# Under-rack transport robot for goods-to-person picking

**Who and why**
- Warehouse operators who run and repair their own fleets. Pickers now walk to the racks; a low robot shall drive under a rack, lift it and bring it to them.
- 300 robots a year.

**Must fit**
- Racks 900 mm square, 800 mm clear between legs. Two bearers, 480 mm apart, undersides 285 mm above the floor.
- Storage cells of 1.1 m: the robot turns inside one while its rack keeps its heading.
- Position codes on the floor and under each rack.
- Existing 48 V charging docks.

**Performance**
- Payload 800 kg, its centre up to 820 mm above the floor and 80 mm off the robot's centre.
- 60 mm of lift within 6 s; rack legs at least 25 mm clear.
- 1.4 m/s, and 0.7 m/s² when loaded.
- Quarter turn between rack and robot within 2.5 s.
- 3 h of mixed work per charge.
- Mass under 200 kg.

**Site**
- Indoors, dry, dusty, 5 to 40 °C.
- Floor steps to 3 mm, humps and dips to 6 mm, ramps to 4%.

**Safety**
- ISO 3691-4. It stops before reaching a person in its path; emergency stops at both ends.
- With a flat battery, one person can free it and push it out of the aisle.

**Upkeep and cost**
- One technician with hand tools changes a drive wheel or drive motor in 30 minutes.
- Build cost under €12,000.

---

**What the rack and cell leave us**

The bearers sit at 285 mm. I set the lowered top at 255 mm and the raised top at 315 mm, which leaves 30 mm for driving in and 30 mm under the legs. Everything that lifts and turns must fit in that height.

A 900 mm rack is 1,273 mm across its diagonal, so it cannot turn in a 1.1 m cell. The robot must turn beneath it. Both bows are arcs about the turning centre, and the robot sweeps 986 mm over its safety edges. It is 696 mm wide, which leaves 52 mm to each leg.

Loaded, it weighs about 970 kg. Accelerating at 0.7 m/s² takes 680 N, and rolling at an assumed 1.5% takes 143 N.

**Keeping the drive wheels on the floor**

Two drive wheels, one on each side of the turning centre, turn the robot on the spot. Four casters steady it. On one rigid frame, a 6 mm dip under a tyre would exceed the roughly 1 mm that tyre and casters give, and the wheel would lose most of its load.

Sprung wheels are the usual cure. To pass 823 N at a friction of 0.5 they must press with 1.65 kN at all times. That is about the weight of the empty robot, so its casters would carry almost nothing.

I divide the chassis instead. The main frame stands on both tyres and on the pivot of a rocking front axle. A rear sub-frame, with two more casters, is hinged 165 mm behind the wheels. A 6 mm hump bends that hinge by up to 4.2° and a 4% ramp foot by up to 4.5°, of ±5.5°. The axle needs 6/430, or 0.8°, of its ±1.6°.

The lift platform is pinned 155 mm ahead of the wheels and rests on swinging links 315 mm behind them. A centred load therefore goes 315/470, or 67%, to the main frame and the rest to the sub-frame.

**Wheel drives and the 3 mm step**

Each wheel has a 750 W, 48 V servo on a 20:1 planetary reducer. 2.39 N m × 20, less losses, gives 45 N m, against 41 N m needed. 150 rpm on a 200 mm tyre is 1.57 m/s.

The step sets the peak. A 75 mm caster wheel climbs 3 mm with a push of 0.43 times its load. With the rack 80 mm ahead the front pair bears about 4.1 kN, so it asks 1.75 kN. Two wheels at 100 N m give 2.0 kN. The reducer is rated at 120 N m, and its paired taper bearings carry the wheel, so no separate axle is needed.

**Lifting 60 mm without an overrun**

Four screw jacks would fit, but they need a belt to keep them level, and their ends of travel depend on switches. I use a crank. Its 30 mm throw pushes a rear rocker shaft, a tie rod turns the front one, and 65 mm arms raise four links. The crank turns 171°, almost from one dead centre to the other. It cannot drive the load past its stroke, and at the top the brake holds little.

Rack and lifted parts weigh 8.2 kN. Over 60 mm that is 492 J, or 165 N m on average over 2.99 rad. The peak is about 250 N m, and up to 340 N m with friction (estimated). The 500:1 reducer is rated at 380 N m. The servo is larger than the lift needs, but it is the wheels' type, so one spare serves three places.

The push rod carries about 8.5 kN. Links, rods and beams are S355 plate ground to 19 mm, turning on 42CrMo4 pins in composite bushes. Two posts in bushed sleeves take the sideways forces. If a link fails, the sleeves catch the lift frame after 2 mm at the bottom of the stroke.

**Turning the rack and keeping it upright**

A four-point slewing ring carries thrust and tilt in 34 mm of height. A 400 W servo drives it through 30:1 and a 20-to-140-tooth mesh. 1.27 N m × 210, less losses, gives 200 N m. An evenly loaded rack has about 108 kg m², so a quarter turn takes about 1.9 s. Nothing electric turns, so there is no slip ring.

The top plate is a 660 mm disc. Its grip pads reach a radius of 326 mm, so each bearer is supported to 220 mm either side of centre. With the load 80 mm off and 505 mm above the disc, the rack tips at 9.81 × 140/505 = 2.7 m/s². The wheels' torque could brake at 2.1, but the drivers hold it to 0.9. A disc 100 mm smaller would let the rack tip at 1.1, and at 0.7 down a 4% ramp.

**Frames and skins for 300 a year**

The frames need wells, pads, ribs and bosses in one piece. Welded steel would work, but a 5 mm steel floor weighs 39 kg/m² against 22 for 8 mm of aluminium, and it needs many added parts. Die-casting tools are too dear at this volume. Main frame, sub-frame and front axle are sand-cast A356-T6 with 2° of draft on the frames, and only the working faces are milled.

In a stop at 0.9 m/s² with the rack 80 mm ahead, the axle bears an estimated 5.2 kN. 2.6 kN × 215 mm is 559 N m, which gives about 60 MPa in its 22 mm deep middle. Local peaks may reach 137 MPa, against a yield of about 165, and are to be tested. They return at every stop, so the axle's fatigue life has to be worked out before release.

The shells are vacuum-formed ABS, front and rear from one tool, and the two covers come from another. Injection moulds that large would weigh on the €12,000. Only small repeated pieces, such as panels and slot liners, are moulded.

Without the front cover, battery and tyres would lie open from above. It is screwed to two posts and, beside the wheels, to a standoff on each drive mount. Its arches leave 8 mm over the tyres, so that the wheels still draw out sideways. It ends 55 mm short of the rear cover. The hinge closes that gap by 13 mm at most, so it traps no fingers.

**Power, sight and stopping**

The 48 V, 20 Ah battery lies at the front, over the dip of the axle. One camera reads the floor and one looks up through the disc. A safety lidar watches ahead with a 1.8 m field. At 0.9 m/s² the robot stops from 1.57 m/s in 1.37 m. The safety edge stands 58 mm ahead of the lidar, which leaves 0.24 s to react. Whether lidar, controller and drivers manage that, with the lidar's range error, has to be worked out. Stop buttons and pressure-sensitive edges guard both ends.

Power runs rearward along the right side. The charging lead and the lidar's supply and Ethernet run along the left. Leads to the lift frame have loops for the stroke.

**Assembly and repair**

The front axle goes into the main frame from below, then come the drive mounts and the sub-frame. The platform is built aside and pinned in, followed by the lift frame, electrics, shells, drives, covers and disc.

Each wheel comes off after eight M5 screws. The motors' leads lie under disc and front cover, so for a motor these come off first, with twelve screws. With the wheel off and the motor's two leads unplugged, eight M8 screws then free the gearmotor, which draws out sideways through openings in mount and beam. The lift drive lies deeper, under disc and lift frame.

**Check against the brief**

- Rack fit: met, with 30 mm above and 52 mm each side.
- Cell: met, 986 mm swept. The rack's heading is held by the turntable.
- Codes and 48 V docks: provided for; reading and docking to be tested.
- Payload: drives and the nominal sections worked above hold, with the axle's fatigue still open; the whole robot is to be load-tested. With the rack 80 mm ahead, a stop harder than an estimated 1.4 m/s² lifts the rear casters, so emergency stops are to be tested too. I set the drivers to brake at 0.9 m/s² at most, which keeps those casters down. A button or an edge stops the robot by its spring brakes alone, and there a safe stop is still missed. Their torque has to be worked out: it takes 0.95 N m at each motor to hold the load on a 4% ramp, yet no caster may lift there, nor under a lighter rack, which the same torque stops harder. Emergency stops get longer. Down that ramp about 1.0 m/s² is left, close to the 0.9 that the lidar's field counts on, so a full-speed stop there is to be tested.
- Lift: met, 60 mm in 4.9 s. Leg clearance is 30 mm, less an estimated 2 to 3 mm of give; to be tested under load.
- Speed: met, 1.57 m/s. Acceleration: torque suffices on the level; grip is the weak spot below.
- Quarter turn: about 1.9 s before bearing friction; to be tested.
- Endurance: to be tested. 960 Wh allows 320 W for 3 h; constant loaded driving takes about 330 W, and empty trips less. The mix, with starts and lifts, has to be worked out first.
- Mass: 150 kg is the design figure, but an estimate by assemblies gives about 170 kg. Both are under 200; to be weighed.
- Floor: humps and ramps are within push and swing. The step's 1.75 kN and 0.08 kN of rolling leave under a tenth of the 2.0 kN, so the casters' estimated load has to be worked out exactly. The step also asks for grip: 1.75 kN from wheels that bear an estimated 4.1 kN is a friction of 0.43. Starting in a dip with the rack 80 mm to one side may ask a friction near 0.77, which a dusty floor may not give. To be tested, with a gentler start as the remedy. That start misses the 0.7 m/s², so I ask the buyer: may it be slower in such a dip?
- ISO 3691-4: missed under the disc, at the wheels, at the rear and in stops by button or edge; the rest is to be assessed. The gap under the disc closes to 12 mm without a skirt, and to about 4 mm at the top of a 4% ramp, where 4.5° at the hinge lowers the platform above it by 8 mm, so hands can be trapped. A folding skirt must close it at every height and let the disc turn; how it packs into 4 mm has to be worked out. Battery and tyres are covered from above; the wheels' outer sides stay open for service, and fingers can be drawn in where the tyres run 8 mm under the arches, so removable guards must close them. Nothing scans rearward, so reversing is held to 0.1 m/s. Even so, the robot touches a person behind it before it stops, which misses the brief: a second safety lidar must watch the rear, which costs money and room near the charging contacts. It must also watch the rack's rear corners, which swing out to 636 mm whenever the rack itself is turned. Its field must shrink for the dock, yet still catch a leg in between. Stopping on ramps is to be tested.
- Flat battery: a rear socket feeds the brake release; pushing force to be tested. From rest at a 3 mm step it is missed: with the rack on, that takes up to 1.75 kN, more than one person can push. A way to lower the rack without power has to be worked out.
- Climate: to be tested.
- 30-minute repair: to be tested with front cover, skirt and wheel guards fitted, since they close off the wheels and the motors' leads.
- Cost: not costed. Sand castings, formed shells from one tool and the shared servo serve it.

The castings also depend on their heat treatment: as cast, A356 yields at about half its T6 value.

**Trapped hands, a blind rear and lifting casters**

The skirt, the wheel guards, the rear lidar, the lowering without power and the spring brakes' torque are not yet in the model that follows. All of them hold up its release, and so do the axle's fatigue life and the buyer's answer about dips.

design.py (build123d, millimetres) builds the pieces and their assembly, and ends with product, the parts list, where each made piece names the folder of its shop programs. Its other words: bodies: what moves as one, the first standing still; joins: how the copies of a body hold; joints: a tree, each at 0 in the pose drawn; after: joints that move first; flexible: thin and springy; stops: copies that meet at the end of a range; loops: pins that close a linkage; couples: gears, screws, belts and cables; rolls: how it runs on the floor; cables: drawn only; order: each copy with the way it comes from, and how far; show: about six seconds of the product at work; along: threaded on before the wire is fixed; bends: pressed aside as the other moves; carries: the load of its use; yearly: how many are made in a year; spec: the ratings, loads, sizes and flows of such a product; drives: what moves each axis; tools: tool points with their payload; unit: two parts of one bought reducer or screw. Part 1 of 4:

FILE: design.py
"""Rack-lifting robot: two drive wheels, a hinged chassis, a 60 mm crank lift and a turntable.

 The rack is its load and no part of it."""
import functools
import math

from build123d import *


# Body. Both bows are arcs about the turning centre; bow angles count from the front toward +x.
BOW_R, HALF_W, CORNER_R = 475, 340, 20
SILL_HALF_W, SILL_CORNER_R, SILL_Z = 330, 45, 57  # the band's lower step, which carries the safety edge
BELLY_Z, FLOOR_Z, PAD_Z, RIB_Z, BAND_Z = 25, 33, 42, 40, 75
RIM_T, SILL_T, RIB_T, CAST_DRAFT, CAST_FILLET = 10, 6, 8, 2, 4
FRAME_END, FRAME_GAP = 114, 9  # 2 is left between the frames at the end of the hinge's swing
WEB_X, WEB_Y, WEB_Z, LOW_RIB_Z = 293, (-243, -102), 74, 37  # deep webs tie the front caster wells to the drive mounts' pads
NOTCH_X, NOTCH_Y, MOUNT_NOTCH = 280, -104, (256, 44)  # wheel notch
CAMERA_WINDOW, SERVICE_HOLE = 82, 18  # the lower camera sees 107 mm of floor
EDGE_H, EDGE_T, EDGE_FOOT, EDGE_END = 17, 18, 4, 290  # safety edge; it stands 3 beyond the stop button
EDGE_LEAD_Z, LEAD_HOLE = 39, 4.5

# Shells
SHELL_R, SHELL_T, SHELL_TOP, SHELL_END, SHELL_DRAFT = 472, 3, 220, 295, 4
SWAGE = [(0, 92.5), (4, 92.5), (8, 92.7), (10.7, 96.5), (12.5, 107), (14.8, 121), (17.8, 130), (22, 133.5), (26, 133.6), (30, 133), (34, 132),
         (38, 130.5), (40.5, 128), (42.1, 120), (43.7, 100), (44.9, 66)]  # bow angle and height of the raised contour
SEAM, BOND = 0.3, 0.1  # gap over the band, and glue line
SWAGE_SLOPE, CREASE_R, CREASE_BREAK = 0.75, 8, 7
BROW = [(0, 191), (8, 191), (16, 191), (24, 191), (31, 191), (36, 191), (39, 191), (40.6, 192), (41.9, 198), (42.5, 210), (42.9, 230), (43.1, 248)]
BROW_SLOPE, LIGHT_R = 1.4, 466
LIGHT_Z, LIGHT_H, LIGHT_LENGTH, DIFFUSER_T = 202.5, 16, 670, 3
LIGHT_SWEEP, LIGHT_TIP_R, LIGHT_HEEL_R = 10, 4, 14  # the strip's lower edge sweeps up to a blunt tip at each end
TAPE_H, TAPE_T, TAPE_LENGTH = 10, 1.6, 650
LIP_Z, LIP_H, LIP_LENGTH = 224, 33, 680  # the light's backing strip rises as the cover's lip
SLOT_Z, SLOT_H, SLOT_HALF_W = 161, 32, 319
LINER_Y, LINER_R, LINER_T, LINER_GAP = 425, 640, 2.5, 35
PANEL_ANGLE, PANEL_Z, PANEL_W, PANEL_H, PANEL_CORNER, PANEL_T = 28.3, 87.5, 141, 69, 18, 2.5
RECESS_W, RECESS_H, RECESS_CORNER, RECESS_X, RECESS_R, RECESS_T, STOP_WELL = 96, 34, 7, 4, 469, 2.5, 43
WINDOW_X, WINDOW_Z = (166, 283.4), (59, 116)  # opening behind each panel
STOP_X, STOP_H, ARROW_X, SWITCH_X, CONTROL_Y = -44, 17, (-8, 10), 34, -1
BLOCK_ANGLES, BLOCK_R, BLOCK_W, BLOCK_H, BLOCK_L, BLOCK_GRIP = (-42.6, -14, 14, 42.6), 456, 18, 14, 25, 10
BLOCK_FACE, BLOCK_PILOT, INSERT_D = BOW_R - SHELL_T - BOND - BLOCK_R, (2.3, 8.5), 6
STAY_Z, STAY_Y, STAY_H = 172, 313, 20
CHARGE_Y, CHARGE_W, CHARGE_H, CHARGE_PITCH, CONTACTS = 440, 90, 30, 106, [(-22, 35.5), (22, 35.5)]
COVER_TOP, COVER_T, COVER_DRAFT, COVER_EDGE, COVER_GAP = 230, 3, 2.6, 7, 1
COVER_OPENING, COVER_CORNER, COVER_STUDS = (241, 230), 30, [(-78, 412), (78, 412)]
COVER_END, COVER_ARCH = 110, (-112, 208)  # the front cover ends behind the tyres; y and z of its wheel arches' upper corner
POST_X, POST_Y, POST_W, POST_CORNER, POST_SINK, POST_MOUTH = 272, 218, 20, 2, 7, 9
POST_H = COVER_TOP - COVER_T - PAD_Z

# Drive wheels
AXLE_Z, TYRE_D, TYRE_W, TYRE_EDGE = 100, 200, 54, 8
HUB_D, HUB_BORE, HUB_WEB, HUB_FACE, HUB_PILOT, HUB_PCD = 174, 158, 10, 38, 32, 56
HUB_GROOVE, HUB_GROOVE_D, HUB_GROOVES = 6, 170, (11, 37)  # they key the tread to the knurled rim
TYRE_X = HALF_W - TYRE_W
DRIVE_RATIO, DRIVE_PILOT, DRIVE_PCD, DRIVE_FLANGE, DRIVE_FLANGE_T, DRIVE_LENGTH = 20, 100, 120, 136, 8, 68
MOUNT_R, MOUNT_NOSE, MOUNT_FOOT, MOUNT_SHOULDER, MOUNT_SCREWS = 71, -203, 112, 30, (-191, -101, -81, 81, 101)
SERVO_WAY, SOCKET_WAY = 83, (28, 56)  # each gearmotor draws out sideways through beam and mount
MOUNT_DOWEL, DOWEL_SLIP, DOWEL_DEPTH = 57, 8.1, 11
ARCH_PAD = (14, 72)  # flat on each mount's crown for the front cover's standoff: width, and height over the axle
ARCH_STANDOFF = COVER_TOP - COVER_T - AXLE_Z - ARCH_PAD[1]

# Casters. The front pair shares the 4.2 kN of a loaded stop, or 5.2 kN with the rack 80 ahead; one bears it alone only with the front axle at its stop.
CASTER_X, CASTER_Y = 215, -290
FRONT_CASTERS, REAR_CASTERS = [(-CASTER_X, CASTER_Y), (CASTER_X, CASTER_Y)], [(-120, 351), (120, 351)]
CASTER_H, CASTER_D, CASTER_TREAD, CASTER_TRAIL, CASTER_AXLE = 98, 75, 32, 15, 17
CASTER_PLATE, CASTER_PLATE_T, CASTER_PITCH, CASTER_HEAD, CASTER_BLADE = (108, 74), 6, (90, 50), 72, 10
WELL_R, WELL_T, WELL_TOP = 64, 6, 112

# Front axle. It dips under the battery and rocks about y, so the main frame stands on three points: both tyres and this pivot. All of it
ROCK_Z, ROCK_SWING, ROCK_FACES = 30, 1.6, (-362, -242)  # the pivot's height, its swing each way, and the faces that its bushes sit in
AXLE_LOW, AXLE_CROWN, AXLE_W, AXLE_GAP = 18, 40, 94, 4  # underside, top in the middle, width, and room in the frame's slot
AXLE_BOSS, AXLE_FLARE, FLARE_R, AXLE_END, AXLE_PAD_R, AXLE_GUSSET, AXLE_DRAFT = 28, 95, 100, 268, 60, 22, 1
KNEE_X, KNEE_Z, KNEE_R, KNEE_TOP, KNEE_BEVEL = 143, 34, 6, 92, 30  # each knee rises to a pad over its caster
HOLLOW_R, CASTER_SINK, CASTER_PLAY = 66, 2, 0.6  # room to swivel, and the recess that locates the caster's plate
ROCK_D, ROCK_BUSH_D, ROCK_BUSH_L, ROCK_FLANGE, ROCK_WALL = 12, 14, 11, 20, 1  # ISO 3547 flanged composite bush 12 x 14 x 12
ROCK_L, ROCK_COLLAR, SHANK_D, SHANK_L, SHANK_FLAT, SHANK_BEVEL = 13, 2.5, 24, 44, 44.5, 5  # axle pins: journal, thrust collar and shank
SHANK_TOP, SHANK_GRIP, SHANK_SCREWS, SHANK_PLAY, SHANK_PAD = 32, 8, (19, 32), 0.1, (48, 60)  # the shank's flat lies in a pocket of the belly
WELL_RIM, WELL_SLOPE_X, LEDGE_X, LEDGE_Z, LEDGE_TOP = 54, 225, 256, 119.5, 127  # the front wells are open but for a ledge, which stops the axle
CROSS_WEBS, WEB_CROWN = [(-232, 370, 52, BAND_Z), (-372, 184, RIB_Z, 60)], 90  # over each pin: y, length, and height at the ends and in the middle
SLOT_CORNER, POCKET_CORNER, HIGH_BOSS, SPOT_FACE, FEED_W = 9, 5, 13, 18, 14

# Pivots: ISO 3547 flanged composite bushes 20 x 23 x 16.5. Beams, mounts, seats, links and rods are ground from 20 mm plate to 19 +-0.05
PLATE_T, GROUND_T, PIN_D, PIN_PLAY = 20, 19, 20, 0.04
BUSH_D, BUSH_L, BUSH_FLANGE, BUSH_WALL = 23, 15, 30, 1.5
EYE_R, SEAT_EYE_R, SEAT_HALF, SEAT_SHOULDER, SEAT_SCREW = 18, 22, 41, 16, 32
STUB_FLANGE, STUB_FLANGE_T, STUB_PCD = 43, 4, 32
CLIP_GROOVE, CLIP_SLOT, CLIP_T = 19, 1.3, 1.2  # DIN 471, 20 mm
PIN_HEAD, PIN_HEAD_T, PIN_TAIL, STUB_L, END_PLAY, LEAD_IN = 27, 4, 4.5, 39, 0.5, 0.8
JOURNAL, PILOT_PLAY, PRESS = PIN_D - PIN_PLAY, 0.04, 0.03

# Chassis hinge and lift platform
BEAM_IN, PLATE_PITCH = 240, GROUND_T + BUSH_WALL + END_PLAY  # with its powder the platform keeps 0.7 of play between the mounts
BEAM_X, BEAM_OUT = BEAM_IN + GROUND_T / 2, BEAM_IN + GROUND_T
MOUNT_X = BEAM_X + PLATE_PITCH
SEAT_X, LINK_SEAT_X = MOUNT_X + PLATE_PITCH, BEAM_X - 1  # the beam alone holds the swing link sideways
DRIVE_X, LINK_GRIP = MOUNT_X + GROUND_T / 2, PLATE_PITCH + GROUND_T + END_PLAY
BEAM_TOP, BEAM_NOSE = 209, (-250, 181)
# The swing links stand close to the rear casters, so that the sub-frame bears lightly on the main frame's tail. Of 970 kg, front casters, wheels and rear casters take 3.1, 4.1 and 2.4 kN.
HINGE_Y, HINGE_SWING, PIVOT_Y, SWING_Y, SWING_L = 165, 5.5, -155, 315, 60
TOES = (30, 36)  # from the hinge to the toes, and to the end of the tail
BUFFER_D, BUFFER_H, BUFFER_ARM, BUFFER_SQUEEZE = 20, 20, 12, 2
CROSS_Z, BED_Z, BED_T, CROSS_EDGE = 46, 48, 28, 10  # undersides of the cross plates; the rear one is the bed of the lift drive
CROSS_TOP, BED_TOP = CROSS_Z + PLATE_T, BED_Z + BED_T
FRONT_CROSS = dict(z=CROSS_Z, t=PLATE_T, screws=(-186,), dowels=(-203, -169), guide=(-118, -190))
REAR_CROSS = dict(z=BED_Z, t=BED_T, screws=(88, 110, 132), dowels=(68, 152), guide=(118, 190))  # the push rod's 780 N m puts 7 kN on a dowel
BEAM_DOWEL, BEAM_DOWEL_SLIP = (10, 30), 10.03  # ISO 2338, half pressed into the plate and half slipped into the beam's oversize reamed hole
ENCODER_WAY = 96  # the lift motor's tail reaches into the right beam

# Lift
STROKE, ARM_L, ARM_T, ARM_HUB_R, LEVER_LEAN = 60, 65, 10, 29, 10
SHAFT_D, SHAFT_FLAT, ARM_PLAY = 45, 20, 0.1  # 64 MPa at the welds of the push rod's fork; the flat clocks the arms
WAIST_D, WAIST, WAIST_TAPER, CENTRE_DEPTH = 35, (-60, 172), 20, 3.5
ROCKER_Y, LINK_X, TIE_X, ROD_X = (-76, 245), 210, -155, -100
ROCKER_SHOULDER, ROCKER_END = BEAM_IN - BUSH_WALL - END_PLAY, BEAM_OUT - 1
FORK_PLAY = 2  # the welding comb sets each fork's outer faces, and this takes up the arms' rolled thickness
CLEVIS_GAP = GROUND_T + BUSH_WALL + FORK_PLAY
CLEVIS_W = CLEVIS_GAP + 2 * ARM_T
SHAFT_FLATS = [(-ROCKER_SHOULDER, ROD_X + CLEVIS_W / 2), (LINK_X - CLEVIS_W / 2, ROCKER_SHOULDER)]
CRANK_Y, CRANK_Z, THROW, ROD_L, CRANK_D, CRANK_T, CRANK_BORE, CRANK_SINK = 120, 125, 30, 119.3, 94, 26, 25, 4.5
CRANK_X = ROD_X + CLEVIS_GAP / 2
CRANK_FLANGE, CRANK_PCD, CRANK_FACE, CRANK_THREAD = 70, 54, PLATE_T + 3, 14  # the lift reducer's output flange
LIFT_BEARING = (55, 80, 17)  # a pair of 32911 in the reducer takes the rod's 8.5 kN
HOOD, HOOD_X, GUARD_T, GUARD_FOOT = (62, 108, 104), -92, 2.5, 4  # guard over the crank
LIFT_X = CRANK_X + CRANK_T + CRANK_FACE  # face of the lift reducer
LIFT_RATIO, LIFT_PILOT, LIFT_PCD, LIFT_CASE, LIFT_LENGTH = 500, 76, 98, 115, 140
GEAR_SEAT_R, GEAR_SEAT_W, GEAR_SEAT_PITCH, GEAR_DOWEL_PITCH, GEAR_SEAT_GRIP = 62, 148, 104, 132, 9.5
TROUGH, SLEEVE_STEP, BED_CORNER = (126, 68, 10), (94, 68), 7  # in the bed, under the reducer and the guide sleeve
PINION_KEY = (6, 6, 20, 3.5, 2.8)  # DIN 6885 A: width, height, length, depth in shaft and in hub
LINK_L, LUG_H, LUG_TENON, LUG_PLAY = 92, 28, 16, 0.3
GUIDES = [FRONT_CROSS["guide"], REAR_CROSS["guide"]]
GUIDE_D, GUIDE_SINK, SLEEVE_BORE, SLEEVE_SPIGOT, SLEEVE_SPIGOT_H, SLEEVE_FLAT = PIN_D - 0.1, 6, 21, 30, 5, 16
GUIDE_L, SLEEVE_D, SLEEVE_FLANGE, SLEEVE_FLANGE_T, SLEEVE_PCD, GUIDE_BUSH_L = 107, 36, 63, 8, 50, 20
SENSOR_LEAD, SENSOR_GAP, SLEEVE_GAP = 5, 0.8, 2
DECK_Z, DECK_T, DECK_BORE = AXLE_Z + STROKE / 2 + LINK_L + LUG_H, PLATE_T, 306  # lift frame, raised
DECK_TOP, DECK_HALF_W, DECK_HALF_L, DECK_WAIST = DECK_Z + DECK_T, LINK_X + CLEVIS_W / 2, 210, 186
SLEEVE_H = DECK_Z - STROKE - SLEEVE_GAP - CROSS_TOP
SENSOR_Z = (DECK_Z - GUIDE_L - STROKE + SENSOR_LEAD, DECK_Z - GUIDE_L - SENSOR_LEAD)  # the post's end passes the whole face of each before its stroke ends

# Turntable
MODULE, RING_TEETH, PINION_TEETH, BACKLASH, PINION_H = 3, 140, 20, 0.1, 24
RING_BORE, RACE_D, RING_H, RING_STEP, INNER_PCD, OUTER_PCD = 314, 362, 28, 6, 334, 388
RING_SEAT_D, RING_SEAT_T, RING_DOWEL_SINK = 366, 18, 8  # the seat is faced flat to 0.1 after welding; 800 kg waves it by 0.12 without the ring's help
SHROUD_D, SHROUD_H, SHROUD_PITCH, SHROUD_GAP = 77, 26, 92, 3  # guard round the pinion
TURN_ANGLE, TURN_CASE, TURN_CASE_H = 37.5, 112, 33
TURN_RATIO, TURN_PILOT, TURN_PCD, TURN_THREAD, BEVEL_W = 30, 50, 90, 13, 60
PINION_TAIL, PINION_CLEAR, PINION_RECESS = 4, 4.5, 70  # the shaft's end, its room under the top plate, and the frame's recess under the pinion
RING_Z = DECK_Z + RING_SEAT_T
DISC_Z, DISC_D, DISC_T, DISC_BORE, DISC_SINK = RING_Z + RING_STEP + RING_H, 660, 10, 150, 18
PINION_Z = DISC_Z - PINION_CLEAR - PINION_TAIL - PINION_H
GRIP_R, GRIP_T, GRIP_GAP = (212, 326), 3, 6
ZERO_AT, ZERO_REACH, ZERO_PITCH, ZERO_L = (-183, -190), 37, 20, 78
ZERO_HEAD, ZERO_GAP = 3.3, 1.5  # the target's head, and the gap to it that the sensor's nuts set

# Electrics
BATTERY_AT, BATTERY = (-30, -302), (221, 126, 183)  # its top stays 2 under the covers' seats
PLUG, PLUG_Y, PLUG_Z, DATA_PLUG = (20, 36, 28), -332, 210, (-357, 207)
BATTERY_LUGS, BATTERY_FEET, BATTERY_LUG = ((-80, 20), (-80, 70)), 146, (16, 22)  # x of the front and of the rear lugs, the span between them, and a lug's size
BATTERY_SEAT_Z, BATTERY_THREAD = BAND_Z, 15  # the lugs lie on bosses of the cross webs
LIDAR_Y, LIDAR_Z, LIDAR_BASE, LIDAR_WINDOW = -435, 98, (62, 50, 48), (47, 39, 28)
LIDAR_FEET, LIDAR_SCREWS, SHEET_T = [(-25, -393), (25, -393)], [(-12, 134), (12, 134)], 3
LIDAR_SOCKETS, LIDAR_SOCKET_Z, ROUND_SOCKET = (-15, 0, 15), 112, (8, 5)  # M8 sockets for Ethernet, supply and the zone signals
CAMERA_Z, CAMERA_H, CAMERA_EARS, CAMERA_FEET = 155, 45, 68, (50, 90)
CAMERA_W, CAMERA_SOCKETS, CAMERA_SOCKET_Z = 48, (-15, 0, 15), 21  # Ethernet, supply and Ethernet
DRIVER, DRIVER_PITCH, THERMAL_T = (70, 112, 28), 102, 0.5
SLIM_DRIVER, SLIM_PITCH, SLIM_AT, SOCKET_H = (34, 76, 90), 88, (216, 325), 12  # upright drivers of lift and turntable, beside the tray
SLIM_SOCKETS = {"motor": (8, -25, 14), "supply in": (8, 0, 14), "supply out": (8, 25, 14),  # x, y and width
                "encoder": (-9, -29, 10), "CAN": (-9, -10, 10), "control 1": (-9, 10, 10), "control 2": (-9, 29, 10)}
TRAY_STANDOFF, TRAY, TONGUE = 30, (390, 116), (180, 100)  # the tray stands on the rear caster wells
TRAY_Y, TRAY_Z = REAR_CASTERS[0][1], WELL_TOP + TRAY_STANDOFF + SHEET_T
CONTROLLER_X, CONTROLLER, CONTROLLER_FEET = -112, (124, 84, 42), (136, 60)
ETHERNET_X, ETHERNET_Z, RJ45 = (-38, -18, 2, 22), 28, (11.7, 8, 13)  # IEC 60603-7 plug: width, height and depth in its socket
CONVERTER_X, CONVERTER, CONVERTER_FEET = 0, (70, 64, 32), 74  # it hangs under the tray
SAFETY_X, SAFETY, SAFETY_FEET = 141, (84, 76, 45), 96
BOARD_X, BOARD, BOARD_HOLES, STANDOFF_H = 26, (116, 100, 1.6), (108, 92), 8
STUD_WASHER = (5.3, 15, 2)  # DIN 7349, under the cover's standoffs
CAMERA_STANDOFF, COVER_STANDOFF = CAMERA_Z - SHEET_T - PAD_Z, COVER_TOP - COVER_T - TRAY_Z - STUD_WASHER[2]
BOARD_PLUGS = {"supply": (-38, -42), "controller": (-51, 2), "front": (-22, -42), "safety": (50, 0), "panel": (35, 42), "service": (16, 42), "light": (-30, 42),
               "precharge": (36, -42), "lidar": (-51, -22), "upper camera": (-5, -42), "lower camera": (10, -42)}
SERVICE_Z, SERVICE_D = 118, 8  # 24 V socket in the rear shell, which frees the wheels' brakes when the battery is flat
CONTACTOR_AT, CONTACTOR_FEET, FUSE_AT, FUSE_FEET = (66, -414), 58, (112, -385), 62
FUSE_BOX_AT, FUSE_BOX_FEET, FUSE_BOX_Z = (113, -292), 78, 52
FUSE_LUGS, FUSE_LUG_W, FUSE_LUG_Z = [(-346, -323), (-261, -231)], 22, 50  # they reach over the front axle, from y to y
SPEAKER_AT, SPEAKER_PITCH, SPEAKER_HOLES = (-68, -412), 42, 26
SADDLE = (40, 20, 21)
IO_AT, IO_FEET = (-142, -392), 76

# Servo faces: square, pilot, bolt circle, screw, shaft, shaft length; then the lengths of motor, brake and encoder
SERVO_750, SERVO_400 = (80, 70, 90, 5, 19, 35, 95, 35, 22), (60, 50, 70, 4, 14, 30, 78, 32, 20)
SERVO_KEYS = {19: 6, 14: 5}  # DIN 6885, by the shaft
SUN_D, SUN_END, ADAPTER_L = 14, 60, 20  # the reducers' input
HEADS = {3: 5.5, 4: 7, 5: 8.5, 6: 10, 8: 13, 10: 16}  # ISO 4762
CLEAR = {3: 3.4, 4: 4.5, 5: 5.5, 6: 6.6, 8: 9, 10: 11}
CLINCH = {4: (5.4, 7.9), 5: (6.4, 8.7)}  # self-clinching nuts: hole and body
PITCH = {3: 0.5, 4: 0.7, 5: 0.8, 6: 1, 8: 1.25, 10: 1.5}
SIDES = (-1, 1)
ON, UNDER = (Align.CENTER, Align.CENTER, Align.MIN), (Align.CENTER, Align.CENTER, Align.MAX)


def polar(r, degrees, about=(0, 0)):
    return about[0] + r * math.cos(math.radians(degrees)), about[1] + r * math.sin(math.radians(degrees))


def heading(a, b):
    return math.degrees(math.atan2(b[1] - a[1], b[0] - a[0]))


def bolt_circle(pcd, count, start=0, about=(0, 0)):
    return [polar(pcd / 2, start + 360 * k / count, about) for k in range(count)]


def corners(w, h, about=(0, 0)):
    return [(about[0] + i * w / 2, about[1] + j * h / 2) for i in SIDES for j in SIDES]


def pair(w, h, about=(0, 0)):
    return [(about[0] + s * w / 2, about[1] + s * h / 2) for s in SIDES]


def crank_angle(lever):
    """Where the crank points when the rear lever stands at that angle; both count from +y toward +z."""
    crank, pin = (CRANK_Y, CRANK_Z), polar(ARM_L, lever, (ROCKER_Y[1], AXLE_Z))
    reach = math.dist(crank, pin)
    return heading(crank, pin) + math.degrees(math.acos((THROW**2 + reach**2 - ROD_L**2) / (2 * THROW * reach)))


# The linkage at the top of its stroke
ARM_SWING = math.degrees(math.asin(STROKE / 2 / ARM_L))
ARM_ANGLE, LEVER_ANGLE = 180 - ARM_SWING, 90 + LEVER_LEAN - ARM_SWING
ARM_PINS = [polar(ARM_L, ARM_ANGLE, (y, AXLE_Z)) for y in ROCKER_Y]
LEVER_PINS = [polar(ARM_L, LEVER_ANGLE, (y, AXLE_Z)) for y in ROCKER_Y]
CRANK_ANGLE = crank_angle(LEVER_ANGLE)
CRANK_SWING = crank_angle(LEVER_ANGLE + 2 * ARM_SWING) - CRANK_ANGLE
CRANK_PIN = polar(THROW, CRANK_ANGLE, (CRANK_Y, CRANK_Z))
FLAT_ANGLE = (ARM_ANGLE + LEVER_ANGLE) / 2  # midway, so that an arm turned over is a lever
TIE_L, TIE_RISE = ROCKER_Y[1] - ROCKER_Y[0], 4
STAY_X = HALF_W - (STAY_Y - SHELL_END) * math.tan(math.radians(SHELL_DRAFT))
LINKS = [(s, y, z) for y, z in ARM_PINS for s in SIDES]
PINION_AT = polar(MODULE * (RING_TEETH + PINION_TEETH) / 2, TURN_ANGLE - 90)
LUGS = [p for s, y, _ in LINKS for p in pair(CLEVIS_GAP + ARM_T, 0, (s * LINK_X, y))]
DECK_TOOLING = [(s * (LINK_X - CLEVIS_W), y + 5) for s, y, _ in LINKS]
SWING_EYES, SWING_TAPS = pair(0, SWING_L, (0, SWING_L / 2)), corners(STUB_PCD, SWING_L, (0, SWING_L / 2))
ZERO_SCREWS = pair(ZERO_PITCH, 0, (ZERO_AT[0], ZERO_AT[1] + ZERO_REACH))
DRIVE_HOLES, HUB_HOLES, JACK_HOLES = bolt_circle(DRIVE_PCD, 8, 22.5), bolt_circle(HUB_PCD, 8), bolt_circle(HUB_PCD, 2, 22.5)
LIFT_HOLES, SLEEVE_HOLES, TURN_HOLES = bolt_circle(LIFT_PCD, 4, 45), bolt_circle(SLEEVE_PCD, 4, 45), bolt_circle(TURN_PCD, 4, TURN_ANGLE - 45)
INNER_HOLES, OUTER_HOLES, RING_DOWELS = bolt_circle(INNER_PCD, 8, 22.5), bolt_circle(OUTER_PCD, 8), bolt_circle(INNER_PCD, 2)
GEAR_SEAT_HOLES, GEAR_DOWELS = (pair(0, pitch, (LIFT_X - PLATE_T / 2, CRANK_Y)) for pitch in (GEAR_SEAT_PITCH, GEAR_DOWEL_PITCH))
CRANK_HOLES, CRANK_DOWEL = [polar(CRANK_PCD / 2, s * a) for s in SIDES for a in (45, 90, 135)], [(-CRANK_PCD / 2, 0)]
HOOD_HOLES, SHROUD_HOLES = pair(0, 60, (-HOOD[0] / 2 - 6, 0)), bolt_circle(SHROUD_PITCH, 2, TURN_ANGLE, PINION_AT)
HOOD_SCREWS, TROUGH_AT = [(HOOD_X + x, CRANK_Y + y) for x, y in HOOD_HOLES], (LIFT_X + (LIFT_LENGTH - ADAPTER_L) / 2, CRANK_Y)

# What is screwed to the frames
CASTERS = FRONT_CASTERS + REAR_CASTERS
SEATS = [(s * x, y) for x, y in ((SEAT_X, HINGE_Y), (LINK_SEAT_X, SWING_Y)) for s in SIDES]
SLIM_DRIVERS = [(s * SLIM_AT[0], SLIM_AT[1]) for s in SIDES]
DRIVER_HOLES, TRAY_HOLES = ([p for at in wells for p in pair(0, DRIVER_PITCH, at)] for wells in (FRONT_CASTERS, REAR_CASTERS))
SLIM_HOLES = [p for at in SLIM_DRIVERS for p in pair(0, SLIM_PITCH, at)]
POSTS = [(s * POST_X, e * POST_Y) for e in SIDES for s in SIDES]
BUFFERS = [p for s in SIDES for p in pair(0, 2 * BUFFER_ARM, (s * MOUNT_X, HINGE_Y))]
BLOCKS = [polar(BLOCK_R, a + end - 90) for end in (0, 180) for a in BLOCK_ANGLES]
MOUNT_HOLES = [(s * MOUNT_X, y) for s in SIDES for y in MOUNT_SCREWS]
ARCH_STUDS = [(s * MOUNT_X, 0) for s in SIDES]
DOWELS = corners(2 * MOUNT_X, 2 * MOUNT_DOWEL)
BATTERY_HOLES = [(x, BATTERY_AT[1] + e * BATTERY_FEET / 2) for e, row in zip(SIDES, BATTERY_LUGS) for x in row]
SWITCHGEAR_HOLES = pair(0, CONTACTOR_FEET, CONTACTOR_AT) + pair(0, FUSE_FEET, FUSE_AT) + pair(IO_FEET, 0, IO_AT)
FUSE_BOX_HOLES = pair(0, FUSE_BOX_FEET, FUSE_BOX_AT)
SPEAKER_FEET = corners(SPEAKER_PITCH, SPEAKER_PITCH, SPEAKER_AT)
SOUND_HOLES = [SPEAKER_AT, *bolt_circle(SPEAKER_HOLES, 8, 0, SPEAKER_AT)]
HIGH_BOSSES = {BATTERY_SEAT_Z: BATTERY_HOLES, FUSE_BOX_Z: FUSE_BOX_HOLES}
ROCK_Y, ROCK_SPAN = sum(ROCK_FACES) / 2, ROCK_FACES[1] - ROCK_FACES[0]
SHANKS = [(e, y + e * (ROCK_WALL + END_PLAY / 2 + ROCK_COLLAR)) for e, y in zip(SIDES, ROCK_FACES)]  # the way that each axle pin's shank points, and where it starts
SHANK_HOLES = [(0, y + e * along) for e, y in SHANKS for along in SHANK_SCREWS]
SHANK_POCKET = (SHANK_D + 2 * SHANK_PLAY, SHANKS[1][1] - SHANKS[0][1] + 2 * (SHANK_L + SHANK_PLAY))
WELL_GATE, WELL_GATES = (WELL_R, AXLE_W + 2 * AXLE_GAP), pair(2 * CASTER_X - AXLE_W, 0, (0, CASTER_Y))  # where the axle passes each well's wall
CASTER_RECESS = [size + CASTER_PLAY for size in CASTER_PLATE]
AXLE_TAPS = {8: [p for at in FRONT_CASTERS for p in corners(*CASTER_PITCH, at)], 4: DRIVER_HOLES}
FEED_RIBS = [(CONTACTOR_AT[0], -420, FEED_W, 92), (FUSE_AT[0], -396, FEED_W, 44), (*IO_AT, IO_FEET, FEED_W)]  # they feed the lone bosses as the casting freezes
FEED_RIBS += [rib for s in SIDES for rib in ((SPEAKER_AT[0] + s * 24, -405, FEED_W, 64), (s * CAMERA_FEET[0] / 2, 68, FEED_W, 48), (s * 44, -CAMERA_FEET[1] / 2, 40, FEED_W))]
MAIN = dict(end=-1, casters=FRONT_CASTERS, blocks=BLOCKS[:4], posts=POSTS[:2], service=GEAR_SEAT_HOLES[:1],
            tooling=[(s * x, y) for s in SIDES for x, y in ((160, -415), (185, -160), (185, 60))],
            pads=[(s * (DRIVE_X - 5), -50, 28, 360) for s in SIDES],
            bosses={4: SPEAKER_FEET, 5: LIDAR_FEET + SWITCHGEAR_HOLES + corners(*CAMERA_FEET)},
            taps={10: MOUNT_HOLES},
            ribs={RIB_Z: [(0, -110, 448, RIB_T), (0, -354, 280, 48)] + [(x, -101, RIB_T, 262) for x in (-224, -140, -62, 62, 140, 224)] + [(s * (BEAM_X - 6), -190, 42, 90) for s in SIDES]
                  + [(0, y + e * SHANK_L / 2, *SHANK_PAD) for e, y in SHANKS],
                  FUSE_LUG_Z: [(FUSE_BOX_AT[0], (front + rear) / 2, FUSE_LUG_W, rear - front) for front, rear in FUSE_LUGS],
                  LOW_RIB_Z: [(0, FRAME_END, 530, 48)] + [(x, 60, RIB_T, 80) for x in (-224, -140, 62, 140, 224)] + FEED_RIBS,
                  WEB_Z: [web for s in SIDES for web in ((s * WEB_X, sum(WEB_Y) / 2, RIM_T, WEB_Y[1] - WEB_Y[0] + RIB_T / 2), (s * WEB_X, WEB_Y[0], 92, 12))]})
SUB = dict(end=1, casters=REAR_CASTERS, blocks=BLOCKS[4:], posts=POSTS[2:], service=GEAR_SEAT_HOLES[1:],
           tooling=[(s * x, y) for s in SIDES for x, y in ((30, 400), (280, 342), (185, 170))],
           pads=[(s * x, y, w, h) for s in SIDES for x, y, w, h in ((DRIVE_X + 3, HINGE_Y - SEAT_HALF + 94, 44, 188), (SLIM_AT[0] + 16, SLIM_AT[1] - 2, 70, 104))],
           bosses={},
           taps={4: SLIM_HOLES, 6: BUFFERS, 8: [p for at in SEATS for p in pair(0, 2 * SEAT_SCREW, at)]}, well_taps={5: TRAY_HOLES},
           ribs={RIB_Z: [(0, y, 456, RIB_T) for y in (232, 262)] + [(x, 247, RIB_T, 30) for x in (-224, -120, 120, 224)] + [(0, 341, RIB_T, 218)]})


def drill(points, d, top, depth, plane=Plane.XY, tip=False):
    """Holes in the part being built, from the height top of that plane down; tip leaves the drill's cone."""
    with Locations(plane.offset(top)), Locations(*points):
        Cylinder(d / 2, depth, align=UNDER, mode=Mode.SUBTRACT)
        if tip:
            with Locations((0, 0, -depth)):
                Cone(0, d / 2, 0.3 * d, align=UNDER, mode=Mode.SUBTRACT)


def blind_thread(points, d, top, depth, plane=Plane.XY):
    """Tapped to that depth, and drilled three pitches further."""
    drill(points, d, top, depth, plane)
    drill(points, d - PITCH[d], top, depth + 3 * PITCH[d], plane, tip=True)


def sunk_holes(points, d, top, depth, plane=Plane.XY):
    """Clearance holes with a counterbore for an ISO 4762 head."""
    drill(points, CLEAR[d], top, depth, plane)
    drill(points, HEADS[d] + 1.5, top, d + 0.5, plane)


def lead_in(points, d, top, plane=Plane.XY):
    """Chamfers the mouths of bores at the height top of that plane."""
    with Locations(plane.offset(top)), Locations(*points):
        Cone(d / 2 - LEAD_IN, d / 2 + LEAD_IN, 2 * LEAD_IN, align=UNDER, mode=Mode.SUBTRACT)


def spigot(d, low, high):
    """A round about z whose upper end is chamfered to enter a bore."""
    rounds((d, low, high - LEAD_IN))
    with Locations((0, 0, high - LEAD_IN)):
        Cone(d / 2, d / 2 - LEAD_IN, LEAD_IN, align=ON)


def rounds(*steps, mode=Mode.ADD):
    """Cylinders about z in the part being built: diameter, from, to."""
    for d, low, high in steps:
        with Locations((0, 0, low)):
            Cylinder(d / 2, high - low, align=ON, mode=mode)


def block(size, at=(0, 0, 0), corner=0, mode=Mode.ADD):
    """A box that stands at that place in the part being built, with round upright corners."""
    solid = Solid.make_box(*size, Plane((at[0] - size[0] / 2, at[1] - size[1] / 2, at[2])))
    add(solid.fillet(corner, solid.edges().filter_by(Axis.Z)) if corner else solid, mode=mode)


def moved(points, by):
    return [(x + by[0], y + by[1]) for x, y in points]


# ---------------------------------------------------------------- shells and covers
def plan(r, half_w, corner, lean=0):
    """The body from above: two bows between flanks, which lean in toward the front by so many degrees."""
    flank = [(half_w + (y + SHELL_END) * math.tan(math.radians(lean)), y) for y in (-r - 10, r + 10)]
    with BuildSketch() as outline:
        Circle(r)
        Polygon(*flank, *[(-x, y) for x, y in flank[::-1]], align=None, mode=Mode.INTERSECT)
        fillet(outline.vertices(), corner)
    return outline.sketch


def ramp(contour, inner, outer, slope, inset, reach):
    """All that lies within reach above (below, if negative) a sloping crease between two radii of the bow; its outer edge is rounded."""
    flat = [(math.radians(a) * BOW_R, z) for a, z in contour]
    line = Edge.make_spline([Vector(p) for p in [(-s, z) for s, z in flat[:0:-1]] + flat])
    steep, radius = math.atan(slope), CREASE_R - inset
    middle = (inner - outer) / 2 / slope - CREASE_R * math.tan(steep / 2)
    rails = []
    for run in range(-2, math.ceil(radius * steep / 2 + (outer - inner + 2) / math.sin(steep))):
        a = min(max(run / radius, math.radians(CREASE_BREAK)), steep)
        past = run - radius * a
        r, shift = outer - CREASE_R + radius * math.cos(a) - past * math.sin(a), middle + radius * math.sin(a) + past * math.cos(a)
        spots = [line @ (k / 120) + (line % (k / 120)).rotate(Axis.Z, 90) * shift for k in range(121)]
        rails.append([Vector(*polar(r, math.degrees(p.X / BOW_R) - 90), p.Y) for p in spots])
    return Solid.extrude(Face.make_surface_from_array_of_points(rails, tol=0.04), (0, 0, reach))


@functools.cache
def shell_body(inset):
    """The bow's surface as a solid, with its raised contour and the recess above the brow."""
    with BuildPart() as body:
        extrude(plan(SHELL_R - inset, HALF_W - inset, CORNER_R - inset, SHELL_DRAFT), SHELL_TOP + 20)
        add(ramp(SWAGE, SHELL_R, BOW_R, SWAGE_SLOPE, inset, -90) & Solid.make_cylinder(BOW_R - inset, 400))
        add(ramp(BROW, LIGHT_R, SHELL_R, BROW_SLOPE, inset, 60) - Solid.make_cylinder(LIGHT_R - inset, 400), mode=Mode.SUBTRACT)
    return body.part


def light_outline(length, h):
    with BuildSketch() as outline:
        Rectangle(length, h)
        chamfer(outline.vertices().group_by(Axis.Y)[0], LIGHT_SWEEP)
        _, chins, tips = outline.vertices().group_by(Axis.Y)
        fillet(chins + tips, LIGHT_TIP_R)
        fillet(outline.vertices().group_by(Axis.Y)[0], LIGHT_HEEL_R)
    return outline.sketch


def shell_windows(front):
    """The openings of a shell, seen from ahead."""
    with BuildSketch() as windows:
        with Locations((0, LIGHT_Z)):
            add(light_outline(2 * LIGHT_R * math.sin(LIGHT_LENGTH / 2 / LIGHT_R) + 5.5, LIGHT_H + 0.8))
        with Locations(*[(s * sum(WINDOW_X) / 2, sum(WINDOW_Z) / 2 - 5) for s in SIDES]):
            RectangleRounded(WINDOW_X[1] - WINDOW_X[0], WINDOW_Z[1] - WINDOW_Z[0] + 10, 14)
        if front:
            with Locations((0, SLOT_Z)):
                RectangleRounded(2 * SLOT_HALF_W, SLOT_H, 3.2)  # the slot's corners keep the cutter's radius
        else:
            with Locations((0, TRAY_Z + CHARGE_H / 2)):
                RectangleRounded(CHARGE_W + 3, CHARGE_H + 3, 4)
    return windows.sketch


def shell_screws():
    """Planes on the shell's outside under its screw heads: two for the stays, two at the lower corners."""
    corner = BLOCK_ANGLES[-1]
    return [Plane((s * STAY_X, -STAY_Y, STAY_Z), (0, 0, 1), (*polar(1, s * (90 - SHELL_DRAFT) - 90), 0)) for s in SIDES] + [
        Plane((*polar(BOW_R, s * corner - 90), BAND_Z + BLOCK_H / 2), (0, 0, 1), (*polar(1, s * corner - 90), 0)) for s in SIDES]


def shell(front):
    with BuildPart() as skin:
        with Locations((0, -SHELL_END - 100, BAND_Z + SEAM)):
            Box(2 * BOW_R, 200, SHELL_TOP - BAND_Z - SEAM, align=ON)
        add(shell_body(0), mode=Mode.INTERSECT)
        add(shell_body(SHELL_T), mode=Mode.SUBTRACT)
        extrude(Plane.XZ * shell_windows(front), 2 * BOW_R, mode=Mode.SUBTRACT)
        for plane, d in zip(shell_screws(), (4, 4, 3, 3)):
            drill([(0, 0)], CLEAR[d], 1, SHELL_T + 3, plane)
        if not front:
            drill([(0, SERVICE_Z)], SERVICE_D + 0.2, SHELL_R + 1, SHELL_T + 3, Plane.XZ)
    return skin.part


def make_front_shell():
    return shell(True)


def make_rear_shell():  # off the same tool, with a window for the charging contacts
    return shell(False)


def liner_body(wall):
    """One half of the lidar's slot, grown by a wall. Floor and ceiling open by 2 degrees toward the front."""
    r, half = SHELL_R - SHELL_T + (0 if wall else 2), SLOT_H / 2 + wall
    back = half - 80 * math.tan(math.radians(2))
    with BuildPart() as body:
        with BuildSketch(Plane.XZ):
            Polygon((r - 80, -back), (r, -half), (r, half), (r - 80, back), align=None)
        revolve(axis=Axis.Z)
        with BuildSketch(Plane.XY.offset(-SLOT_H)):
            Polygon((LINER_GAP, -BOW_R - 5), (SLOT_HALF_W + wall + 3, -BOW_R - 5), (SLOT_HALF_W + wall, -330), (LINER_GAP, -330), align=None)
            with Locations((0, LINER_R - LINER_Y)):
                Circle(LINER_R - wall, mode=Mode.SUBTRACT)
        extrude(amount=2 * SLOT_H, mode=Mode.INTERSECT)
        fillet(body.faces().filter_by(GeomType.CYLINDER).sort_by(Axis.Y)[-1].edges().sort_by(SortBy.LENGTH)[-2:], 1.2 + wall)
    return body.part


def make_slot_liner():
    with BuildPart() as liner:
        add(liner_body(LINER_T))
        add(liner_body(0), mode=Mode.SUBTRACT)
    return liner.part


def bowed_strip(r, t, length, h):
    """A strip on the bow about -y, from radius r outward; length is that of its middle."""
    half = math.degrees(length / 2 / (r + t / 2))
    with BuildPart() as strip:
        with BuildSketch(Plane.XZ.rotated((0, 0, -90 - half))):
            with Locations((r + t / 2, 0)):
                Rectangle(t, h)
        revolve(axis=Axis.Z, revolution_arc=2 * half)
    return strip.part


def make_light_backing():
    with BuildPart() as backing:
        add(bowed_strip(LIGHT_R - 2 * SHELL_T - BOND, SHELL_T, LIP_LENGTH, LIP_H))
        drill([(0, LIGHT_Z - LIP_Z + LIP_H / 2)], LEAD_HOLE, LIGHT_R, 3 * SHELL_T, Plane.XZ)
    return backing.part


def make_led_tape():
    return bowed_strip(LIGHT_R - SHELL_T, TAPE_T, TAPE_LENGTH, TAPE_H)


def make_light_diffuser():
    r = LIGHT_R - SHELL_T + TAPE_T
    with BuildPart() as diffuser:
        add(bowed_strip(r, DIFFUSER_T, LIGHT_LENGTH, LIGHT_H))
        for s in SIDES:
            with BuildSketch(Plane.XZ.rotated((0, 0, s * math.degrees(LIGHT_LENGTH / 2 / (r + DIFFUSER_T / 2))))):
                Rectangle(4 * LIGHT_SWEEP, LIGHT_H)
                with Locations((-s * LIGHT_LENGTH / 2, 0)):
                    add(light_outline(LIGHT_LENGTH, LIGHT_H), mode=Mode.SUBTRACT)
            extrude(amount=BOW_R, mode=Mode.SUBTRACT)
    return diffuser.part


def bow_drum(r):
    """The bow's cylinder in a corner panel's frame: x along the bow, y up, z outward from the band."""
    return Solid.make_cylinder(r, 300, Plane((0, -150, -BOW_R), (0, 0, -1), (0, 1, 0)))


def panel_plate():
    with BuildPart() as plate:
        with BuildSketch(Plane.XY.offset(-8)):
            RectangleRounded(PANEL_W + 0.8, PANEL_H + 0.8, PANEL_CORNER)
        extrude(amount=12, taper=3)
        add(bow_drum(BOW_R + PANEL_T), mode=Mode.INTERSECT)
        fillet(plate.faces().sort_by(Axis.Z)[-1].edges(), 1.5)
        add(bow_drum(BOW_R), mode=Mode.SUBTRACT)
    return plate.part


def recess_body(wall):
    """The stop button's round well and the trough of the other controls, grown by a wall."""
    with BuildPart() as body:
        with BuildSketch(Plane.XY.offset(RECESS_R - BOW_R - wall)) as outline:
            with Locations((RECESS_X, CONTROL_Y)):
                RectangleRounded(RECESS_W + 2 * wall, RECESS_H + 2 * wall, RECESS_CORNER + wall)
            with Locations((STOP_X, CONTROL_Y)):
                Circle(STOP_WELL / 2 + wall)
            fillet(outline.vertices().filter_by_position(Axis.X, STOP_X, 0), 7 - wall)
        extrude(amount=14, taper=-8)
        fillet(body.edges().group_by(Axis.Z)[0], 0.8 + wall)
        if wall:
            add(bow_drum(BOW_R + 1), mode=Mode.INTERSECT)
    return body.part


def control_holes():
    with BuildSketch(Plane.XY.offset(RECESS_R - BOW_R)) as holes:
        with Locations((STOP_X, CONTROL_Y)):
            Circle(16.3 / 2)  # IEC 60947-5-1, 16 mm
        with Locations(*[(x, CONTROL_Y) for x in ARROW_X]):
            Circle(12.3 / 2)
        with Locations((SWITCH_X, CONTROL_Y)):
            Rectangle(8.7, 13.7)  # cut-out of a 15 x 10.5 rocker switch
    return holes.sketch


def make_control_panel():
    with BuildPart() as panel:
        add(panel_plate())
        add(recess_body(RECESS_T))
        add(recess_body(0), mode=Mode.SUBTRACT)
        extrude(control_holes(), -RECESS_T, mode=Mode.SUBTRACT)
    return panel.part

def make_number_panel():
    with BuildPart() as panel:
        with BuildSketch(Plane.XY.offset(-5)):  # two ribs locate it in the shell's window
            with GridLocations(0, WINDOW_Z[1] - WINDOW_Z[0] - 2.5, 1, 2):
                Rectangle(70, 1.3)
        extrude(amount=7, taper=-1)
        add(bow_drum(BOW_R + 1), mode=Mode.INTERSECT)
        add(panel_plate())
    return panel.part


def shell_block(corner):  # bonded into the shell
    with BuildPart() as foot:
        with Locations((BLOCK_FACE - BLOCK_L / 2, 0, 0)):
            Box(BLOCK_L, BLOCK_W, BLOCK_H, align=ON)
        drill([(0, 0)], INSERT_D, BLOCK_H, BLOCK_H)  # M5 heat-set insert
        if corner:
            drill([(0, BLOCK_H / 2)], BLOCK_PILOT[0], BLOCK_FACE, BLOCK_PILOT[1], Plane.YZ, tip=True)
    return foot.part


def make_shell_block():
    return shell_block(False)


def make_corner_block():
    return shell_block(True)


def make_safety_edge():
    """A switching profile on its adhesive foot, laid round the sill."""
    path = Wire((plan(BOW_R, SILL_HALF_W, SILL_CORNER_R).wire() & Solid.make_box(2 * BOW_R, BOW_R, 2, Plane((-BOW_R, -EDGE_END - BOW_R, -1)))).edges())
    with BuildPart() as edge:
        with BuildSketch(Plane.XZ.offset(EDGE_END)) as section:
            with Locations((SILL_HALF_W, 0)):
                Rectangle(EDGE_T, EDGE_H, align=Align.MIN)
            fillet(section.vertices().group_by(Axis.X)[-1], EDGE_H / 2 - 0.5)
            with Locations((SILL_HALF_W + EDGE_T / 2, EDGE_H / 2)):
                SlotOverall(11, 8, mode=Mode.SUBTRACT)  # switching chamber
            with Locations(*pair(0, EDGE_H, (SILL_HALF_W + EDGE_FOOT, EDGE_H / 2))):
                Circle(0.8, mode=Mode.SUBTRACT)  # seams between foot and bulb
        sweep(path=path)
    return edge.part


@functools.cache
def cover_body(inset, below=0):
    grow = below * math.tan(math.radians(COVER_DRAFT)) - inset
    with BuildPart() as body:
        with BuildSketch(Plane.XY.offset(BAND_Z - below)):
            add(plan(BOW_R + grow, HALF_W + grow, CORNER_R + 4 + grow))
        extrude(amount=COVER_TOP - inset - BAND_Z + below, taper=COVER_DRAFT)
        fillet(body.edges().group_by(Axis.Z)[-1], COVER_EDGE - inset)
    return body.part


def make_upper_cover():
    with BuildPart() as cover:
        add(cover_body(0, -SEAM))
        add(cover_body(COVER_T, 1), mode=Mode.SUBTRACT)
        with BuildSketch(Plane.YZ):
            with Locations((HINGE_Y, 0)):
                Rectangle(2 * BOW_R, 2 * BOW_R, align=(Align.MAX, Align.CENTER))
            with Locations((SHELL_END - COVER_GAP, SHELL_TOP + COVER_GAP)):
                RectangleRounded(200, 200, 5.5, align=(Align.MIN, Align.MAX))
        extrude(amount=BOW_R, both=True, mode=Mode.SUBTRACT)
        with BuildSketch():
            RectangleRounded(2 * COVER_OPENING[0], 2 * COVER_OPENING[1], COVER_CORNER)
        extrude(amount=2 * COVER_TOP, mode=Mode.SUBTRACT)
        drill(POSTS[2:] + COVER_STUDS, CLEAR[5] + 0.5, COVER_TOP, COVER_T)
    return cover.part


def make_front_cover():  # over battery and tyres; the wheels draw out under its arches
    with BuildPart() as cover:
        add(cover_body(0, -SEAM))
        add(cover_body(COVER_T, 1), mode=Mode.SUBTRACT)
        with BuildSketch(Plane.YZ):
            with Locations((COVER_END, 0)):
                Rectangle(2 * BOW_R, 2 * BOW_R, align=(Align.MIN, Align.CENTER))
            with Locations((COVER_GAP - SHELL_END, SHELL_TOP + COVER_GAP)):
                RectangleRounded(200, 200, 5.5, align=(Align.MAX, Align.MAX))
            with Locations(COVER_ARCH):
                RectangleRounded(2 * BOW_R, 2 * BOW_R, 20, align=(Align.MIN, Align.MAX))
        extrude(amount=BOW_R, both=True, mode=Mode.SUBTRACT)
        with BuildSketch():
            RectangleRounded(2 * COVER_OPENING[0], 2 * COVER_OPENING[1], COVER_CORNER)
            with Locations(PINION_AT):
                Circle(TURN_CASE / 2 + 6)  # the turntable's drive sinks through here
        extrude(amount=2 * COVER_TOP, mode=Mode.SUBTRACT)
        drill(POSTS[:2] + ARCH_STUDS, CLEAR[5] + 0.5, COVER_TOP, COVER_T)
    return cover.part


# ---------------------------------------------------------------- cast frames
def frame_outline(frame, half_w=HALF_W, corner=CORNER_R):
    with BuildSketch() as outline:
        add(plan(BOW_R, half_w, corner))
        if frame is SUB:
            with Locations((0, FRAME_END + FRAME_GAP - BOW_R)):
                Rectangle(2 * BOW_R, 2 * BOW_R, mode=Mode.SUBTRACT)
        else:
            with Locations((0, FRAME_END + BOW_R), *[(s * (NOTCH_X + BOW_R), NOTCH_Y + BOW_R) for s in SIDES]):
                RectangleRounded(2 * BOW_R, 2 * BOW_R, 9, mode=Mode.SUBTRACT)
            with GridLocations(2 * MOUNT_NOTCH[0] + 100, 0, 2, 1):
                RectangleRounded(100, 2 * MOUNT_NOTCH[1], 9, mode=Mode.SUBTRACT)
    return outline.sketch


def frame_room(frame, stock=0):
    """The hollow of a frame's tub, round its ribs, pads and bosses."""
    slope = math.tan(math.radians(CAST_DRAFT))
    bosses = [([polar(r, heading((0, 0), p)) for p in frame["blocks"] for r in (BLOCK_R, BOW_R - RIM_T)], 9, BAND_Z + 10), (sum(frame["bosses"].values(), []), 8, PAD_Z)]
    if frame is MAIN:
        bosses += [(places, HIGH_BOSS / 2, top) for top, places in HIGH_BOSSES.items()]
    with BuildPart() as room:
        with BuildSketch(Plane.XY.offset(FLOOR_Z)):
            add(plan(BOW_R - RIM_T, SILL_HALF_W - SILL_T, SILL_CORNER_R - RIM_T))
        extrude(amount=BAND_Z + 6 - FLOOR_Z, taper=-CAST_DRAFT)
        fillet(room.edges().group_by(Axis.Z)[0], CAST_FILLET)
        for places, r, top in bosses:
            h = top + stock - FLOOR_Z
            with Locations(*[(*p, FLOOR_Z) for p in places]):
                add(cast_boss(r + (h - stock) * slope, r - stock * slope, h), mode=Mode.SUBTRACT)
        for top, rows in {PAD_Z + stock: frame["pads"], **frame["ribs"]}.items():
            for x, y, w, h in rows:
                with BuildSketch(Plane.XY.offset(top)):
                    with Locations((x, y)):
                        RectangleRounded(w, h, 3)
                extrude(amount=FLOOR_Z - 1 - top, taper=-CAST_DRAFT, mode=Mode.SUBTRACT)
        if frame is MAIN:
            add([cross_web(*web) for web in CROSS_WEBS], mode=Mode.SUBTRACT)
    return room.part


def cross_web(y, length, ends, top):
    """A drafted web across the main frame, deepest over an axle pin."""
    with BuildPart() as web:
        with BuildSketch(Plane((0, y, top))):
            RectangleRounded(length, RIB_T, 3)
        extrude(amount=FLOOR_Z - 1 - top, taper=-CAST_DRAFT)
        with BuildSketch(Plane.XZ):
            Polygon((0, 0), (length / 2, 0), (length / 2, ends), (WEB_CROWN / 2, top), (0, top), align=None)
            mirror(about=Plane.YZ)
        extrude(amount=BOW_R, mode=Mode.INTERSECT)
    return web.part


def cast_boss(foot, top, h):
    """A drafted round with a fillet at its foot."""
    with BuildPart() as boss:
        with BuildSketch(Plane.XZ) as section:
            Polygon((0, -1), (foot + CAST_FILLET + 1, -1), (foot + CAST_FILLET + 1, -0.2), (foot, -0.2), (top, h), (0, h), align=None)
            fillet(section.vertices().sort_by_distance((foot, 0))[0], CAST_FILLET)
        revolve(axis=Axis.Z)
    return boss.part


def caster_dome(stock=0):
    h, slope = WELL_TOP - FLOOR_Z, math.tan(math.radians(CAST_DRAFT))
    return cast_boss(WELL_R + WELL_T + h * slope, WELL_R + WELL_T - stock * slope, h + stock)


def caster_well(stock=0):
    h, slope = CASTER_H - stock - BELLY_Z, math.tan(math.radians(CAST_DRAFT))
    return cast_boss(WELL_R + (h + stock) * slope, WELL_R + stock * slope, h)


def opened(s, well):
    """Cuts down the front well on side s: low where the axle passes, and rising outboard to the ledge."""
    top = LEDGE_TOP + WELL_T
    with BuildPart() as rest:
        add(well)
        with BuildSketch(Plane.XZ):
            Polygon(*[(0, WELL_RIM), (s * WELL_SLOPE_X, WELL_RIM), (s * LEDGE_X, CASTER_H), (s * (LEDGE_X + 1), top), (0, top)][::s], align=None)
        extrude(amount=BOW_R, mode=Mode.SUBTRACT)
    return rest.part


def frame_domes(frame, stock=0):
    if frame is MAIN:
        return [opened(s, Pos(*p, FLOOR_Z) * caster_dome(LEDGE_TOP - WELL_TOP + stock)) for s, p in zip(SIDES, FRONT_CASTERS)]
    return [Pos(*p, FLOOR_Z) * caster_dome(stock) for p in REAR_CASTERS]


def axle_plan(gap=0):
    """The front axle's beam from above, grown by a gap; it flares toward its front bush."""
    front, rear = CASTER_Y - AXLE_W / 2 - gap, CASTER_Y + AXLE_W / 2 + gap
    half = [(AXLE_BOSS / 2 + gap, ROCK_FACES[0] - gap), (AXLE_FLARE, front), (CASTER_X, front), (CASTER_X, rear), (AXLE_FLARE, rear), (AXLE_BOSS / 2 + gap, ROCK_FACES[1] + gap)]
    with BuildSketch() as outline:
        Polygon(*half, *[(-x, y) for x, y in half[::-1]], align=None)
        fillet(outline.vertices().group_by(Axis.Y)[1].filter_by_position(Axis.X, -KNEE_X, KNEE_X), FLARE_R)
        fillet(outline.vertices().group_by(Axis.Y)[0], SLOT_CORNER)
    return outline.sketch


def shank_pocket(gap=0):
    """One pocket across the slot holds both axle pins in line."""
    with BuildSketch() as outline:
        with Locations((0, ROCK_Y)):
            RectangleRounded(*[size + 2 * gap for size in SHANK_POCKET], POCKET_CORNER + gap)
    return outline.sketch


def panel_notches(frame):
    with BuildSketch() as notches:
        with Locations(*[(s * sum(WINDOW_X) / 2, frame["end"] * BOW_R / 2) for s in SIDES]):
            Rectangle(WINDOW_X[1] - WINDOW_X[0], BOW_R)
        Circle(BOW_R + 24, mode=Mode.INTERSECT)
        Circle(BOW_R - 30, mode=Mode.SUBTRACT)
    return notches.sketch


def frame_taps(frame):
    """Tapped holes, all through: size, height of the face, places."""
    pads = [(d, PAD_Z, places) for kind in ("bosses", "taps") for d, places in frame[kind].items()]
    if frame is MAIN:
        return pads + [(5, FUSE_BOX_Z, FUSE_BOX_HOLES), (5, RIB_Z, SHANK_HOLES)]
    wells = {8: [p for at in frame["casters"] for p in corners(*CASTER_PITCH, at)], **frame["well_taps"]}
    return [(d, WELL_TOP, places) for d, places in wells.items()] + pads


def cast_frame(frame):
    with BuildPart() as casting:
        extrude(Plane.XY.offset(BELLY_Z) * frame_outline(frame, SILL_HALF_W, SILL_CORNER_R), SILL_Z - BELLY_Z)
        extrude(Plane.XY.offset(SILL_Z) * frame_outline(frame), BAND_Z - SILL_Z)
        add(frame_room(frame), mode=Mode.SUBTRACT)
        for x, y, w, h in frame["pads"]:  # the pads' cutter skims the webs beside them
            block((w + 2, h + 11, BAND_Z), (x, y, PAD_Z), 8, Mode.SUBTRACT)
        add(frame_domes(frame))
        with Locations(*[(*p, BELLY_Z) for p in frame["casters"]]):
            add(caster_well(), mode=Mode.SUBTRACT)
        extrude(Plane.XY.offset(WINDOW_Z[0]) * panel_notches(frame), BAND_Z, mode=Mode.SUBTRACT)
        for d, top, places in frame_taps(frame):
            drill(places, d, top, 20)
        for places, d, head in ((frame["blocks"], 5, BAND_Z - BLOCK_GRIP), (frame["posts"], 6, BELLY_Z + POST_SINK)):
            drill(places, CLEAR[d], BAND_Z, BAND_Z)
            drill(places, 2 * d, head, head)
        drill([(0, 0)], LEAD_HOLE, BOW_R, RIM_T + CAST_FILLET, Plane((0, 0, EDGE_LEAD_Z), z_dir=(0, frame["end"], 0)))
        drill(frame["service"], SERVICE_HOLE, PAD_Z, PAD_Z)  # under the lift drive's screws
        drill(frame["tooling"], CLEAR[6], FLOOR_Z, FLOOR_Z)  # locate and hold it on the milling fixtures
        if frame is MAIN:
            drill(DOWELS, 8, PAD_Z, PAD_Z)
            drill([(0, 0)], CAMERA_WINDOW, PAD_Z, PAD_Z)
            drill(SOUND_HOLES, CLEAR[6], PAD_Z, PAD_Z)
            drill(sum(frame["bosses"].values(), []), SPOT_FACE, BAND_Z, BAND_Z - PAD_Z)
            blind_thread(BATTERY_HOLES, 6, BATTERY_SEAT_Z, BATTERY_THREAD)
            drill(FRONT_CASTERS, 2 * WELL_R, LEDGE_Z, LEDGE_Z - CASTER_H)  # room for the front axle, and pockets for its pins
            extrude(axle_plan(AXLE_GAP), PAD_Z, mode=Mode.SUBTRACT)
            for p in WELL_GATES:
                block((*WELL_GATE, WELL_RIM), (*p, BELLY_Z), SLOT_CORNER, Mode.SUBTRACT)
            extrude(shank_pocket(), SHANK_TOP, mode=Mode.SUBTRACT)
            extrude(Plane.XY.offset(BELLY_Z) * shank_pocket(LEAD_IN), 2 * LEAD_IN, taper=45, mode=Mode.SUBTRACT)
    return casting.part


def make_main_frame():
    return cast_frame(MAIN)


def make_sub_frame():
    return cast_frame(SUB)


# ---------------------------------------------------------------- front axle
def axle_hollow(gusset=0):
    """The room in which a front caster swivels, under the axle's pad."""
    h = CASTER_H - CASTER_SINK - AXLE_LOW
    with BuildPart() as hollow:
        Cone(HOLLOW_R, HOLLOW_R - h * math.tan(math.radians(CAST_DRAFT)), h, align=ON)
        if gusset:
            fillet(hollow.edges().sort_by(Axis.Z)[-1], gusset)
    return hollow.part
